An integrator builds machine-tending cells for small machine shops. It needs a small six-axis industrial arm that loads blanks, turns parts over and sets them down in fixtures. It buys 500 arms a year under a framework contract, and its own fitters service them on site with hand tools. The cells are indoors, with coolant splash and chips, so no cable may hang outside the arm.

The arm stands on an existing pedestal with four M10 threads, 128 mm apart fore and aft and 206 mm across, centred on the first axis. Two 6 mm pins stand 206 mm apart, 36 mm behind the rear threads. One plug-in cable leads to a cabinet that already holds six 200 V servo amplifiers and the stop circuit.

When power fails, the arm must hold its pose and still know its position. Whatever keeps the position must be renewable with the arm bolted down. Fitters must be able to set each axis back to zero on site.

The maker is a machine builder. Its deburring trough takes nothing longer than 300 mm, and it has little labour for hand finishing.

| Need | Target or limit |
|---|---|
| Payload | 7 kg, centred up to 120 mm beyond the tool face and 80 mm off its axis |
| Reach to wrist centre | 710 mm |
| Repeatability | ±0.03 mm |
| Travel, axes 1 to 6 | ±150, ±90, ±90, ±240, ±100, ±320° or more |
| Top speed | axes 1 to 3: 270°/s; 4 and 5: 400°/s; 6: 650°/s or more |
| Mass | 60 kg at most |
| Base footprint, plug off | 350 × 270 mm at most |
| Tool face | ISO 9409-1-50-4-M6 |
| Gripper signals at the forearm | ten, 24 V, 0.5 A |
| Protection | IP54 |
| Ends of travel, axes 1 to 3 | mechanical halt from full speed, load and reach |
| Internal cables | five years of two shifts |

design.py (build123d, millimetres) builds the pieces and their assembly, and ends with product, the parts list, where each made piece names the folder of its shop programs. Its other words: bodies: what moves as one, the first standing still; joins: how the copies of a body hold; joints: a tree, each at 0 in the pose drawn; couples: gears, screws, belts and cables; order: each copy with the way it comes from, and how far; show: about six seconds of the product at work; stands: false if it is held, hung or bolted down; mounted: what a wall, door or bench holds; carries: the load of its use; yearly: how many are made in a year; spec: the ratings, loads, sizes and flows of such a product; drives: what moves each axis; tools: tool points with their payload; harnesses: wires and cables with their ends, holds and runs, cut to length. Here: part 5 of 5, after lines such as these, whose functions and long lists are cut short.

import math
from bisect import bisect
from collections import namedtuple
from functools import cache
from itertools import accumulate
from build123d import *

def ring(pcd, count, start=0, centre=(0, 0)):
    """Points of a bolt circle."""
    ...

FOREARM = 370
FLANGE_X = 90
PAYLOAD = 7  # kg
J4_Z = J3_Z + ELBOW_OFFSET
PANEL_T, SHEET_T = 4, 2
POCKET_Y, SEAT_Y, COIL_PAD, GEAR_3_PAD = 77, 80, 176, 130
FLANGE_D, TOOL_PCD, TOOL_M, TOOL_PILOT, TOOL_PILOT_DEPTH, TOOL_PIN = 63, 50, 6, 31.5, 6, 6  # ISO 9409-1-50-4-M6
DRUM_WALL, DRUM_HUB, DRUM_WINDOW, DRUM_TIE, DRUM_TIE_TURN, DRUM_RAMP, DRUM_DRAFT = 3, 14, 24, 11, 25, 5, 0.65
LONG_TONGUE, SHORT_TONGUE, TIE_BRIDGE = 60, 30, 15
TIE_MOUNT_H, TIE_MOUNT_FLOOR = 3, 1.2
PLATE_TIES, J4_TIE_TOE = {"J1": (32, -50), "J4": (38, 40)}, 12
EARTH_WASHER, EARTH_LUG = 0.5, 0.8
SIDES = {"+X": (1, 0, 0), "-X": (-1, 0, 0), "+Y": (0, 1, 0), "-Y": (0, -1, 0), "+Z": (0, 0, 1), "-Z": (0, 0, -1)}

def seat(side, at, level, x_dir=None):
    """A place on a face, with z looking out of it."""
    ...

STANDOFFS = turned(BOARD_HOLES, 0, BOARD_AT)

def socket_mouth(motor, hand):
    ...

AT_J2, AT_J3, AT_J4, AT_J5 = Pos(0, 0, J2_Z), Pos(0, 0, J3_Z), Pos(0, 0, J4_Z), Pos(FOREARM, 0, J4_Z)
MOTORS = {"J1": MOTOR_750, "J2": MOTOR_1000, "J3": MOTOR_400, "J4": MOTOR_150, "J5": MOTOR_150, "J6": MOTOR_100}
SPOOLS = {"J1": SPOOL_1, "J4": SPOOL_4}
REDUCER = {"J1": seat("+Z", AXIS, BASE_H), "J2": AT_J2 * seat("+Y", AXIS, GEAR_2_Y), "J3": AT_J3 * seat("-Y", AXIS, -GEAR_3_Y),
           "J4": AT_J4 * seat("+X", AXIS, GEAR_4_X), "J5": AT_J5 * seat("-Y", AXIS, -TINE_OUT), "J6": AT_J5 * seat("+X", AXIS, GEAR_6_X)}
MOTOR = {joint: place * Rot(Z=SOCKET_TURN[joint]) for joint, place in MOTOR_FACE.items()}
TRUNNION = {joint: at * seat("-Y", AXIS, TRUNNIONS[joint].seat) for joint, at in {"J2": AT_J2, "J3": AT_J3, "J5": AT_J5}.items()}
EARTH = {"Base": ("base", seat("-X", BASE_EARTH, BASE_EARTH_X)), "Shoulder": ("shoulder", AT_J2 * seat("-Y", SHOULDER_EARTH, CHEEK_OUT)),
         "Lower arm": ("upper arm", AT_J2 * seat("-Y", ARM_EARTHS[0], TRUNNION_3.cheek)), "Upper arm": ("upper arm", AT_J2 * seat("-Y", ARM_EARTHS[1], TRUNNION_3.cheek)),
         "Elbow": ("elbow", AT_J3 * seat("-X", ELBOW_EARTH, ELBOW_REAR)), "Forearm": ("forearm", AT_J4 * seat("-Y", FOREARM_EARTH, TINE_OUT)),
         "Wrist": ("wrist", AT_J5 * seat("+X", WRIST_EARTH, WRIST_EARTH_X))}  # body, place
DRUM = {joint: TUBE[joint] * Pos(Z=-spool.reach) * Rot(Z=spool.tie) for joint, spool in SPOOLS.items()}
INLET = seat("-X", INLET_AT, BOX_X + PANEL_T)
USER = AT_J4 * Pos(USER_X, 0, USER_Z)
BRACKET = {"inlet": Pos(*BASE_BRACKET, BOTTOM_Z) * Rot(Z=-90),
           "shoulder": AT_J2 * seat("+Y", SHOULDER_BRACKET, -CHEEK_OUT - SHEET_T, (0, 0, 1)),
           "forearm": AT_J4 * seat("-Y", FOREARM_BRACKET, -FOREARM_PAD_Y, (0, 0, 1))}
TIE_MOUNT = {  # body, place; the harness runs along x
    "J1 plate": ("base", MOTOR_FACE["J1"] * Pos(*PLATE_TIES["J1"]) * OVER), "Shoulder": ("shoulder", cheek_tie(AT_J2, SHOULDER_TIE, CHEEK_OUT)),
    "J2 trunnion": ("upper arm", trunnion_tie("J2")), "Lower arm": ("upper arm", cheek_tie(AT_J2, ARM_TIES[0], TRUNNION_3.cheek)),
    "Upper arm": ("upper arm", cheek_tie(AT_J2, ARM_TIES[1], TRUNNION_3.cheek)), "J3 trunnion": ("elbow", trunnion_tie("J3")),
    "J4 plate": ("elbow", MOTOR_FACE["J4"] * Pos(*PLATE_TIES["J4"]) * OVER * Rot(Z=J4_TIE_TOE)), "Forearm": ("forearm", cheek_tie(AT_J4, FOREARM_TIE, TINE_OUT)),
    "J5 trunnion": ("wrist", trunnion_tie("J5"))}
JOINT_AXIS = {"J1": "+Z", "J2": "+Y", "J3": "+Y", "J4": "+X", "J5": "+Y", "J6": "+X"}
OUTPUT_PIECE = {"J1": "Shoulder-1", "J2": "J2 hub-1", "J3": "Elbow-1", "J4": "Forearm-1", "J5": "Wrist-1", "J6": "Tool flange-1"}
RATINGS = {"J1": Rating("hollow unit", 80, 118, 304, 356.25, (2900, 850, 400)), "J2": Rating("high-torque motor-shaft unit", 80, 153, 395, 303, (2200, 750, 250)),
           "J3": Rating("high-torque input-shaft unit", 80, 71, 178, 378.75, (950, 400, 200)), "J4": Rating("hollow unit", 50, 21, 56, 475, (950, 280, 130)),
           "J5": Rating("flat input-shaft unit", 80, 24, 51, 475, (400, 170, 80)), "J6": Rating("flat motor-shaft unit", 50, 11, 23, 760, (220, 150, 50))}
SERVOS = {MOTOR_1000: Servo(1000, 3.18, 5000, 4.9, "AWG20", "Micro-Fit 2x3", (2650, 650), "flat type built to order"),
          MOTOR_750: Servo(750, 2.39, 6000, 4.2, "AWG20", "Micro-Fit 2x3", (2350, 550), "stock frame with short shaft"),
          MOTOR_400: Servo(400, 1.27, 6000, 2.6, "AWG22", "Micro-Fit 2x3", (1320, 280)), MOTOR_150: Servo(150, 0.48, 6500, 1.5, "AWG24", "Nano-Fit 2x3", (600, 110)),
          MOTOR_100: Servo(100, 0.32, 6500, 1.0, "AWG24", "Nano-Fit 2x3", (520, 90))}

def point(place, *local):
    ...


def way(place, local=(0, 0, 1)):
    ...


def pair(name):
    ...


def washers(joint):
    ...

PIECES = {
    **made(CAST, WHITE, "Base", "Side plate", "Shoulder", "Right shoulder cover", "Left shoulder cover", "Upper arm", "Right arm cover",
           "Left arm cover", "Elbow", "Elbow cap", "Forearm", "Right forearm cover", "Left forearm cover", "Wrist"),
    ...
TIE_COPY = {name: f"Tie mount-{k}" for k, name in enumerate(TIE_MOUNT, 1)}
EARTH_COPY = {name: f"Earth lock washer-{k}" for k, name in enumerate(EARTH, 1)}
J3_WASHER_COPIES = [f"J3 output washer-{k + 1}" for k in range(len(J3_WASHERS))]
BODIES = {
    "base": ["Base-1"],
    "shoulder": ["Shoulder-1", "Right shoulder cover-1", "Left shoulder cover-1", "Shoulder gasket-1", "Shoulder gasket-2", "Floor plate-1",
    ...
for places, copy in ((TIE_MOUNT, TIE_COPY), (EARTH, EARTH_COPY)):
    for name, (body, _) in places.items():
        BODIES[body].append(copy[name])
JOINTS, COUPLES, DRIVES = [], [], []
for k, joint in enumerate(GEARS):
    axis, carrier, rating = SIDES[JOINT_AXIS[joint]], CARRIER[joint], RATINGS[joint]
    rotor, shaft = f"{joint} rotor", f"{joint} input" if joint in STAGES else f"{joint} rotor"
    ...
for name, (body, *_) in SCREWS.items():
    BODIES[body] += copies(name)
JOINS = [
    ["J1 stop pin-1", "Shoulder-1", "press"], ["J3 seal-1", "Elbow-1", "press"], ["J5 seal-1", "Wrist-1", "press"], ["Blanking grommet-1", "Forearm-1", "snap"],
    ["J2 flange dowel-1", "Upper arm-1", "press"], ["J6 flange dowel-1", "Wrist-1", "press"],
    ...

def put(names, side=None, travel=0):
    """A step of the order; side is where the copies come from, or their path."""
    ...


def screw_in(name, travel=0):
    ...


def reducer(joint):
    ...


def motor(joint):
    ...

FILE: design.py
def built_aside(name, steps, side, travel):
    return [{"group": name, "steps": steps}, put(f"@{name}", side, travel)]


def tie_mount(name, travel=40):
    return [{"put": [TIE_COPY[name]], "from": way(TIE_MOUNT[name][1]), "travel": travel}, screw_in(f"{name} tie mount screw", travel)]


def dowelled(joint):
    """The piece on a reducer's output takes its dowels on the bench, so no press force runs through the output bearing."""
    return [put(OUTPUT_PIECE[joint]), {"put": pair(f"{joint} output dowel"), "from": way(REDUCER[joint], (0, 0, -1)), "travel": 40}]


def geared(joint, back, screw, side, travel):
    """A reducer takes its pulley on the bench."""
    steps = [put(reducer(joint)), put(f"{joint} input pulley-1", back, 30), screw_in(f"{joint} {screw}", 60)]
    return built_aside(f"{joint} gear", steps, side, travel)


def belt_drive(joint, side, travel):
    """Motor, plate and pulley are joined on the bench, and the endless belt is hung between the pulley's flanges.
    It slides onto the driven pulley as the unit goes in; then the plate is drawn tight and screwed down."""
    shaft = JOINT_AXIS[joint]
    steps = [put(motor(joint)), put(f"{joint} motor plate-1", shaft, 45), screw_in(f"{joint} motor screw", 130),
             put(f"{joint} motor pulley-1", shaft, 30), screw_in(f"{joint} set screw", 70), {"put": [f"{joint} belt-1"], "in_place": "wound"},
             *(tie_mount(f"{joint} plate", 130) if joint in PLATE_TIES else [])]
    screws = screw_in(f"{joint} plate screw", travel)
    return [*built_aside(f"{joint} motor unit", steps, side, travel), {**screws, "put": washers(joint)}, screws]


def support(joint):
    """The trunnion takes its bearing and tie mount on the bench, and is tightened after the drive side."""
    steps = [put(f"{joint} trunnion-1"), put([f"{joint} bearing inner ring-1", f"{joint} bearing outer ring-1"], "+Y", 30), *tie_mount(f"{joint} trunnion")]
    return [*built_aside(f"{joint} support", steps, "-Y", 60), screw_in(f"{joint} trunnion screw", 60),
            put(f"{joint} retainer-1", "-Y", 50), screw_in(f"{joint} retainer screw", 50)]


def spooled(joint, side):
    """Tube and drum are glued on the bench, and go through the reducer from behind."""
    steps = [put(f"{joint} cable tube-1"), put(f"{joint} cable drum-1", side, 30)]
    return [*built_aside(f"{joint} spool", steps, side, 270), screw_in(f"{joint} tube set screw", 110)]


def close(link):
    return [step for k, (hand, side) in enumerate((("Right", "-Y"), ("Left", "+Y")))
            for step in (put(f"{link.capitalize()} gasket-{k + 1}", side, 50), put(f"{hand} {link} cover-1", side, 50), screw_in(f"{hand} {link} cover screw", 60))]


ORDER = [
    put("Base-1"), put(pair("J1 buffer"), "+Z", 30), put("Stop slider-1", "+Z", 30),
    *geared("J1", "-Z", "pulley screw", "+Z", 90), screw_in("J1 flange screw"), put("J1 seal-1", "+Z", 20),
    *belt_drive("J1", "-Z", 190),
    *built_aside("shoulder fork", [*dowelled("J1"), put("J1 stop pin-1", "-Z", 60)], "+Z", 50),
    screw_in("J1 output screw", 310), put("J1 tube collar-1", "+Z", 300), screw_in("J1 tube screw", 300), *spooled("J1", "-Z"),
    put("Floor gasket-1", "+Z", 240), put("Floor plate-1", "+Z", 240), screw_in("Floor plate screw", 240),
    put(pair("Stop pad"), "+Z", 260), screw_in("Stop pad screw", 270),
    put("Short cable bracket-1", "-Y", 50), screw_in("Shoulder bracket screw"), *tie_mount("Shoulder"), screw_in("Transport screw", 50),
    *built_aside("arm casting", [put("Upper arm-1"), put("J2 flange dowel-1", "+Y", 80)], "+Z", 200),
    *built_aside("J2 drive", [put(motor("J2")), put("J2 adapter-1", "+Y", 50), screw_in("J2 motor screw", 140), put(reducer("J2"), "+Y", 40),
                              screw_in("J2 shaft screw", 60), put("J2 bore cap-1", "+Y", 20)], "+Y", 220),
    screw_in("J2 flange screw", 90), put("J2 seal-1", "+Y", 20), *built_aside("dowelled hub", dowelled("J2"), "+Y", 40),
    screw_in("J2 output screw"), screw_in("Hub screw", 50), *support("J2"),
    *built_aside("elbow casting", [*dowelled("J3"), put(pair("J3 buffer"), "-Y", 20), put("J3 seal-1", "+Y", 20), screw_in("Elbow vent screw")], "+Z", 160),
    *geared("J3", "+Y", "input set screw", "+Y", 80),
    screw_in("J3 flange screw", 50), put(J3_WASHER_COPIES, "-Y", 180), screw_in("J3 output screw", 180),
    put("J3 stop pin-1", "-Y", 70), screw_in("J3 stop screw", 50), *support("J3"),
    *belt_drive("J3", "+Y", 160), *tie_mount("Lower arm"), *tie_mount("Upper arm"),
    *geared("J4", "-X", "pulley screw", "+X", 80), screw_in("J4 flange screw"), put("J4 seal-1", "+X", 20),
    *belt_drive("J4", [[-20, 0, 0], [0, -1.5, 0], [-65, 0, 0], [0, 1.5, 6], [-125, 0, 0]], 210),
    *built_aside("forearm casting", dowelled("J4"), "+X", 30),
    put("J4 tube collar-1", "+X", 300), screw_in("J4 output screw", 330), *spooled("J4", "-X"),
    put("Long cable bracket-2", [[0, -14, 0], [6, 0, 0], [0, -146, 0]]), screw_in("Forearm bracket screw", 160), *tie_mount("Forearm", 70),
    put("Blanking grommet-1", "+X", 160),
    *built_aside("wrist casting", [*dowelled("J5"), put("J6 flange dowel-1", "+X", 20), put("J5 seal-1", "+Y", 20), screw_in("Wrist vent screw")], "+X", 130),
    *geared("J5", "+Y", "input set screw", "+Y", 50),
    screw_in("J5 flange screw"), screw_in("J5 output screw", 110), *support("J5"),
    *belt_drive("J5", "+Y", 140),
    *[{"put": [EARTH_COPY[name]], "from": way(place), "travel": 110} for name, (_, place) in EARTH.items()], put("Bottom gasket-1", "-Z", 20),
    *built_aside("floor of the base", [put("Bottom cover-1"), put("Long cable bracket-1", "+Z", 20), screw_in("Base bracket screw", 70),
                                       put([f"Standoff-{k + 1}" for k in range(len(STANDOFFS))], "+Z", 70), put("Junction board-1", "+Z", 70),
                                       screw_in("Board screw", 70)], "-Z", 80),
    screw_in("Bottom cover screw"), *[screw_in(f"{name} earth screw", 110) for name in EARTH],
    *built_aside("J6 drive", [put("J6 plate-1"), put(motor("J6"), "-X", 40), screw_in("J6 motor screw", 110), put(reducer("J6"), "+X", 30),
                              screw_in("J6 shaft screw"), put("J6 bore cap-1", "+X", 20)], "+X", 120),
    put("Collar-1", "+X", 50), screw_in("Collar screw"), *built_aside("dowelled flange", dowelled("J6"), "+X", 20), screw_in("Tool flange screw"),
    put("Rear gasket-1", "-X", 20), put("User gasket-1", "+Z", 20), put("Side gasket-1", "-Y", 60),
    *built_aside("connector panel", [put("Rear panel-1"), put("Main connector-1", "-X", 20), screw_in("Main connector screw", 40)], "-X", 30),
    screw_in("Rear panel screw", 45),
    *built_aside("user panel", [put("User plate-1"), put("User connector-1", "+Z", 20), put("User connector nut-1", "-Z", 20)], "+Z", 30),
    screw_in("User plate screw", 35),
    put("Side plate-1", "-Y", 60), screw_in("Side plate screw", 60),
    put("J3 cable guide-1", "-Y", 50), screw_in("J3 guide screw", 50), put("J5 cable guide-1", "-Y", 30), screw_in("J5 guide screw"),
    put("J4 cable guide-1", "-X", 130), screw_in("J4 guide screw"),
    put("Elbow gasket-1", "-X", 80), put("Elbow cap-1", "-X", 80), screw_in("Elbow cap screw", 80),
    *close("shoulder"), *close("arm"), *close("forearm"),
]

# ======== Wiring
# The amplifiers stand in the controller's cabinet; all rails come in through the main connector.
#   200 V three-phase, one amplifier an axis: J1 4.2 A and J2 4.9 A on AWG20; J3 2.6 A on AWG22; J4 to J6 1.5 A at most on AWG24; three times that for seconds.
#   24 V, one brake output an axis, 0.4 A on AWG26. A brake without current is shut.
#   5 V, 0.6 A, goes to the junction board, which fuses it at 1 A and feeds the six encoders. It is set to 5.2 V at the connector, for the long run to the wrist.
#   3.6 V from the cell on the junction board, through a diode and 100 ohms, keeps the encoders' turn counts while the controller is off.
#   Each encoder has a screened cable and an RS-485 pair of its own, terminated in the encoder and in its amplifier.
#   Ten user lines, 24 V 0.5 A, run in two screened cables to the connector on the forearm. The controller earths all screens.
#   Their fine cores are doubled back in the crimp contacts of the main connector.
#   Earth goes to each motor, and from the connector's leading contact to the base and on from casting to casting: 0.07 ohm to the wrist.
# The controller's two-channel stop circuit cuts the amplifiers and the 24 V of the brakes.
# Each joint is crossed by a greased, sleeved coil round its axis, tied off the axis at both ends: it winds and unwinds, and no stretch is wrung.
# The coils of J3, J4 and J5 run in nylon guides. A loop beside the J1 motor lets the rear panel come 180 mm off the base.
# Both harnesses are finished on the board and drawn in with their plugs on. They meet under the right arm cover.

ENCODER_CORES = {"+5V": "red 0.14 mm2", "GND": "black 0.14 mm2", "SD+": "blue", "SD-": "violet", "VBAT": "orange", "SCREEN": "clear"}
ENCODER_NETS = {joint: [f"{joint}_{net}" if "SD" in net else net for net in ENCODER_CORES] for joint in MOTORS}
BUS_NETS = ["+5V_IN", "GND", *[net for nets in ENCODER_NETS.values() for net in nets[2:4]], "SCREEN", "SCREEN"]
ENCODER_AMPS, BRAKE_AMPS, USER_AMPS = 0.1, 0.4, 0.5
USER_CORES = ["white", "brown", "green", "yellow", "grey"]
SIGNAL_CABLE, FLEX = {"kind": "6x0.08 twisted pair screened robot cable", "d": 2.6}, "PTFE flex 600 V"  # the sixth core is the screen's drain wire
BUNDLE_R = {"J1": 5.8, "J3": 4.7, "J4": 4.2, "J5": 2.7}  # of the harness where it crosses a joint
WRIST_AXES = ["J4", "J5", "J6"]
PLUG_ROW, PLUG_PITCH = AT_J2 * seat("-Y", (-62, 240), POCKET_Y) * Rot(Z=42), 11
# Power, feedback and user lines part in three families of plug, so no plug fits another's mate. Each stands on edge: its height, its tails on the two harnesses.
INLINE = {"power": ("Micro-Fit 2x9", 16, 58, 56), "encoder": ("DF11 2x9", 12, 64, 60), "user": ("JST SM 12", 18, 62, 58)}
# JIS C 2805 ring terminals R1.25-4, R2-4 and R5.5-4, by the most copper that they crimp: from 0.25, 1.04 and 2.63 mm2 on.
EARTH_BARRELS = {"Upper arm": 1.65, "Wrist": 1.65, "Lower arm": 2.63, "Elbow": 2.63, "Forearm": 2.63, "Base": 6.64, "Shoulder": 6.64}


def motor_sockets(joints):
    return {f"{joint} {name}": {"on": f"{joint} motor-1", "by": plug, "at": point(MOTOR[joint], *socket_mouth(MOTORS[joint], hand)),
                                "out": way(MOTOR[joint], (0, 0, -1)), "row": way(MOTOR[joint], (0, 1, 0))}
            for joint in joints for name, plug, hand in (("power", SERVOS[MOTORS[joint]].plug, 1), ("encoder", "JST GH 6", -1))}


def inline_plugs(other, hand):
    return {f"{name} plug": {"on": "Upper arm-1", "by": INLINE[name][0], "at": point(PLUG_ROW, 0, k * PLUG_PITCH, INLINE[name][1]),
                             "out": way(PLUG_ROW, (hand, 0, 0)), "row": way(PLUG_ROW), "mates": f"{other}.{name} plug"} for k, name in enumerate(INLINE, -1)}


def earth_ring(name, out):
    """A ring terminal whose barrel suits the one or two earth leads in it."""
    place = EARTH[name][1]
    return {f"{name} earth": {"on": EARTH_COPY[name], "by": "ring M4", "mm2": EARTH_BARRELS[name], "at": point(place, 0, 0, EARTH_WASHER), "out": SIDES[out], "row": way(place)}}


def tied(copy, place, at, along):
    return {"tie": copy, "at": point(place, *at), "along": way(place, along)}


def mounted_ties(joints):
    """Ties on mounts, each with the joint whose bundle it holds."""
    return {name: tied(TIE_COPY[name], TIE_MOUNT[name][1], (-5, 0, TIE_MOUNT_H + BUNDLE_R[joint]), (1, 0, 0)) for name, joint in joints.items()}


def drum_tie(joint):
    spool = SPOOLS[joint]
    place = DRUM[joint] * Rot(Z=-spool.hand * DRUM_TIE_TURN)
    return tied(f"{joint} cable drum-1", place, (spool.drum / 2 + BUNDLE_R[joint], 0, DRUM_TIE - spool.length), (0, 1, 0))


def wound(place, *stations):
    """Points round the axis of a place, through stations of angle, radius and height."""
    rows = [stations[0]]
    for a, b in zip(stations, stations[1:]):
        steps = math.ceil(abs(b[0] - a[0]) / 45)
        rows += [[u + (v - u) * k / steps for u, v in zip(a, b)] for k in range(1, steps + 1)]
    return [point(place, *ring(2 * radius, 1, angle)[0], height) for angle, radius, height in rows]


def sleeved(*via):
    return {"via": list(via), "cover": "braid"}


def motor_wires(joint):
    """Net, wire and amps for each pin of a motor's power plug."""
    servo = SERVOS[MOTORS[joint]]
    return [*[(f"{joint}_{phase}", f"{servo.wire} {FLEX} {colour}", servo.amps) for phase, colour in zip("UVW", ("red", "white", "black"))],
            ("PE", f"{servo.wire} {FLEX} green-yellow", 0),
            (f"{joint}_BRAKE+", f"AWG26 {FLEX} yellow", BRAKE_AMPS), (f"{joint}_BRAKE-", f"AWG26 {FLEX} brown", BRAKE_AMPS)]


def earth_leads(size, *ends):
    return [["PE", a, b, f"{size} {FLEX} green-yellow", 0] for a, b in zip(ends, ends[1:])]


def encoder_cable(joint, start, end, start_skip, end_skip):
    cores = [[net, str(start_skip + pin), str(end_skip + pin), colour, ENCODER_AMPS * (pin < 3)]
             for pin, (net, colour) in enumerate(zip(ENCODER_NETS[joint], ENCODER_CORES.values()), 1)]
    return {**SIGNAL_CABLE, "from": start, "to": end, "cores": cores}


def user_cables(start, end, skip=0):
    """Five lines and a screen in each; skip is the number of pins before them at the start."""
    return [{**SIGNAL_CABLE, "from": start, "to": end,
             "cores": [[f"USER{5 * half + k}" if k < 6 else "SCREEN", str(skip + 6 * half + k), str(6 * half + k), colour, USER_AMPS * (k < 6)]
                       for k, colour in enumerate([*USER_CORES, "clear"], 1)]} for half in (0, 1)]


def far_end(joint, plug):
    return f"{plug} plug" if joint in WRIST_AXES else f"{joint} {plug}"


def inline_skip(joint):
    """The number of pins before those of a joint in the plugs between the harnesses."""
    return 6 * WRIST_AXES.index(joint) if joint in WRIST_AXES else 0


POWER_PINS = 6 * len(MOTORS)
ARM_HARNESS = {
    "name": "Arm harness", "after": "@floor of the base",
    "ends": {
        "main": {"on": "Rear panel-1", "drawn": "Main connector-1", "by": "heavy-duty 72", "amps": 10, "at": point(INLET, 0, 0, -PANEL_T), "out": SIDES["+X"]},
        "bus": {"board": "Junction board-1", "ref": "J7"},
        **{f"{joint} hub": {"board": "Junction board-1", "ref": joint, "keyed": "numbered sleeves, and tails of stepped length"} for joint in MOTORS},
        **motor_sockets(["J1", "J2", "J3"]), **inline_plugs("Wrist harness", -1),
        **earth_ring("Base", "-Z"), **earth_ring("Shoulder", "-Z"), **earth_ring("Lower arm", "-X")},

    "holds": {
        "inlet": tied("Long cable bracket-1", BRACKET["inlet"], (-BUNDLE_R["J1"], 0, LONG_TONGUE - TIE_BRIDGE), (0, 1, 0)),
        "window": tied("Short cable bracket-1", BRACKET["shoulder"], (SHEET_T + BUNDLE_R["J1"], 0, SHORT_TONGUE - 8), (0, 0, 1)),
        "J1 drum": drum_tie("J1"), **mounted_ties({"J1 plate": "J1", "Shoulder": "J1", "J2 trunnion": "J1", "Lower arm": "J3"}),
        "trunk": {"at": [-122, -53, 104], "along": [1, 0, 2]},
        "board branch": {"at": [-52, -48, 58], "along": [5, 2, 1]},
        "J3 branch": {"at": point(AT_J2, -22, -40, 112), "along": [-1, 0, 1]}},
    "runs": [
        sleeved("main", 262, [-148, -58, 86], [-120, -73, 86], [-92, -73, 58], [-120, -67, 28], [-146, -60, 54], "trunk", 53, "J1 plate"),
        ["trunk", 62, "Base earth"],
        ["trunk", 73, [-128, -48, 72], "inlet", 52, "board branch"],
        ["inlet", 115, [-66, -46, 64], [-42, -25, 68], "bus"],
        *[["board branch", 65 + 8 * k, f"{joint} hub"] for k, joint in enumerate(MOTORS)],
        ["inlet", 105, [-68, -46, 48], [-64, -22, 42], "J1 power"],
        ["inlet", 145, [-116, -47, 37], [-100, -40, 22], [-74, -20, 28], "J1 encoder"],
        sleeved("J1 plate", 1040, *wound(DRUM["J1"], (-1440, 40, -15), (-1350, 39, -16), (-135, 38, -50), (-70, 36, -53)), "J1 drum"),
        sleeved("J1 drum", 325, *wound(DRUM["J1"], (20, 28, -53), (75, 18, -50), (145, 11, -40)), [0, 0, 135], [0, 0, 255], [0, -24, 279], "window"),
        sleeved("window", 85, point(AT_J2, 5, -98, -142), "Shoulder"),
        ["window", 70, "Shoulder earth"],
        sleeved("Shoulder", 620, *wound(TRUNNION["J2"], (-10, 62, 36), (45, 60, 40), (200, 58, 40), (400, 53, 27), (570, 50, 26)), "J2 trunnion"),
        sleeved("J2 trunnion", 220, *wound(TRUNNION["J2"], (310, 33, 22), (355, 31, 4), (395, 37, -10), (415, 58, -14)), point(AT_J2, 12, -42, 80), "J3 branch"),
        *[["J2 trunnion", length, point(AT_J2, 14, -99, -15), point(AT_J2, 8, -97, 18), f"J2 {plug}"] for plug, length in (("power", 105), ("encoder", 115))],
        ["J3 branch", 60, "J3 power"], ["J3 branch", 70, "J3 encoder"],
        sleeved("J3 branch", 130, point(AT_J2, -55, -66, 134), point(AT_J2, -84, -90, 156), "Lower arm"),
        ["Lower arm", 75, "Lower arm earth"],
        *[["Lower arm", tail, f"{name} plug"] for name, (*_, tail, _) in INLINE.items()]],
    "wires": [*earth_leads("AWG14", "main.PE", "Base earth.1", "Shoulder earth.1", "Lower arm earth.1"),
              *[[net, f"main.{6 * k + pin}", f"{far_end(joint, 'power')}.{inline_skip(joint) + pin}", wire, amps]
                for k, joint in enumerate(MOTORS) for pin, (net, wire, amps) in enumerate(motor_wires(joint), 1)]],
    "cables": [*[encoder_cable(joint, f"{joint} hub", far_end(joint, "encoder"), 0, inline_skip(joint)) for joint in MOTORS],
               {"kind": "16x0.14 twisted pair screened cable", "d": 5, "from": "main", "to": "bus",
                "cores": [[net, str(POWER_PINS + pin), str(pin), "white", len(MOTORS) * ENCODER_AMPS * (pin < 3)] for pin, net in enumerate(BUS_NETS, 1)]},
               *user_cables("main", "user plug", POWER_PINS + len(BUS_NETS))],
}
WRIST_HARNESS = {
    "name": "Wrist harness", "after": "@floor of the base",
    "ends": {
        **inline_plugs("Arm harness", 1), **motor_sockets(WRIST_AXES),
        "user": {"on": "User plate-1", "drawn": "User connector-1", "by": "M17 12", "at": point(USER, 0, 0, SHEET_T - 8), "out": SIDES["-Z"], "fitted_in_place": True},
        **earth_ring("Upper arm", "-X"), **earth_ring("Elbow", "-Z"), **earth_ring("Forearm", "-Z"), **earth_ring("Wrist", "-Y")},
    "holds": {
        "bridge": tied("Long cable bracket-2", BRACKET["forearm"], (SHEET_T + BUNDLE_R["J4"], 0, LONG_TONGUE - TIE_BRIDGE), (0, 1, 0)),
        "J4 drum": drum_tie("J4"), **mounted_ties({"Upper arm": "J3", "J3 trunnion": "J3", "J4 plate": "J4", "Forearm": "J5", "J5 trunnion": "J5"}),
        "J4 branch": {"at": point(AT_J3, 8, -42, -26), "along": [3, 1, -2]},
        "J5 branch": {"at": point(AT_J4, 192, -14, 0), "along": [1, -2, 0]},
        "J6 branch": {"at": point(AT_J5, -8, -29, -14), "along": [0, 1, -1]}},
    "runs": [
        *[[f"{name} plug", tail, "Upper arm"] for name, (*_, tail) in INLINE.items()],
        ["Upper arm earth", 60, "Upper arm"],
        sleeved("Upper arm", 585, *wound(TRUNNION["J3"], (-65, 56, 28), (-20, 42, 33), (120, 40, 35), (240, 44, 35), (400, 40, 30), (620, 42, 27), (675, 38, 27)), "J3 trunnion"),
        sleeved("J3 trunnion", 115, *wound(TRUNNION["J3"], (60, 16, 23), (140, 13, 10), (215, 13, -8)), "J4 branch", 55, point(AT_J3, 34, -43, -28), "J4 plate"),
        ["J4 branch", 80, point(AT_J3, -18, -32, -38), "J4 power"], ["J4 branch", 105, point(AT_J3, -28, -36, -26), point(AT_J3, -22, -27, -48), "J4 encoder"],
        ["J4 branch", 149, point(AT_J3, -38, -34, -26), point(AT_J3, -58, 0, -28), point(AT_J3, -62, 38, -22), "Elbow earth"],
        sleeved("J4 plate", 1310, *wound(DRUM["J4"], (2700, 33, -12), (2610, 27, -17), (2275, 27, -31), (115, 27, -100), (70, 26, -102)), "J4 drum"),
        sleeved("J4 drum", 252, *wound(DRUM["J4"], (-25, 19, -103), (-90, 12, -97), (-155, 8, -85)), point(AT_J4, 10, 0, 0), point(AT_J4, 46, 0, 0), "bridge"),
        ["bridge", 29, "J5 branch", 65, "user"],
        ["bridge", 70, point(AT_J4, 196, -18, 6), "J5 power"], ["bridge", 120, point(AT_J4, 188, -18, -16), point(AT_J4, 204, -30, -14), "J5 encoder"],
        sleeved("J5 branch", 115, point(AT_J4, 235, -52, -30), "Forearm"),
        ["Forearm", 46, "Forearm earth"],
        sleeved("Forearm", 364, *wound(TRUNNION["J5"], (270, 31, 16.3), (630, 30, 16.3), (720, 33, 16.3), (765, 29, 16.3)), "J5 trunnion"),
        sleeved("J5 trunnion", 60, *wound(TRUNNION["J5"], (150, 11, 12), (210, 10, 0)), "J6 branch"),
        ["J6 branch", 90, "J6 power"], ["J6 branch", 140, point(AT_J5, -10, -20, -34), point(AT_J5, -34, -8, -24), "J6 encoder"],
        ["J6 branch", 70, point(AT_J5, 14, -33, 8), "Wrist earth"]],
    "wires": [*earth_leads("AWG16", "Upper arm earth.1", "Elbow earth.1", "Forearm earth.1", "Wrist earth.1"),
              *[[net, f"power plug.{inline_skip(joint) + pin}", f"{joint} power.{pin}", wire, amps]
                for joint in WRIST_AXES for pin, (net, wire, amps) in enumerate(motor_wires(joint), 1)]],
    "cables": [*[encoder_cable(joint, "encoder plug", f"{joint} encoder", inline_skip(joint), 0) for joint in WRIST_AXES], *user_cables("user plug", "user")],
}
HARNESSES = [ARM_HARNESS, WRIST_HARNESS]

product = {
    "name": "Six-axis industrial arm, 7 kg, 710 mm",
    "yearly": 500,
    "pieces": PIECES,
    "bodies": BODIES,
    "joins": JOINS,
    "joints": JOINTS,
    "couples": COUPLES,
    "drives": DRIVES,
    "tools": [{"on": "Tool flange-1", "at": [FOREARM + FLANGE_X, 0, J4_Z], "payload_kg": PAYLOAD}],
    "order": ORDER,
    "harnesses": HARNESSES,
    "stands": False,
    "mounted": ["Base-1"],  # on four M10 bolts and two 6 mm pins
    "carries": [{"on": ["Tool flange-1"], "newtons": round(9.81 * PAYLOAD)}],
    "spec": {"grams": 54000, "volts": 200, "ip": 54, "mates": [["Tool flange-1", f"PCD {TOOL_PCD}"]],
             "loads": [{"joint": joint, "newton_metres": rating.rated} for joint, rating in RATINGS.items()]},
    "show": [
        {"move": {"J1": -60, "J2": 25, "J3": -5, "J5": 70}, "seconds": 1},
        {"move": {"J2": 48, "J3": 5, "J5": 37, "J6": 90}, "seconds": 0.7},
        {"move": {"J2": 10, "J3": -10, "J5": 90}, "seconds": 0.7},
        {"move": {"J1": 0, "J2": -20, "J3": -25, "J4": 150, "J5": -60, "J6": -270}, "seconds": 1.3},
        {"move": {"J1": 70, "J2": 25, "J3": -5, "J4": 0, "J5": 70, "J6": 0}, "seconds": 1.3},
        {"move": {"J2": 48, "J3": 5, "J5": 37}, "seconds": 0.7},
        {"move": {"J1": 0, "J2": 0, "J3": 0, "J5": 0}, "seconds": 1},
    ],
}
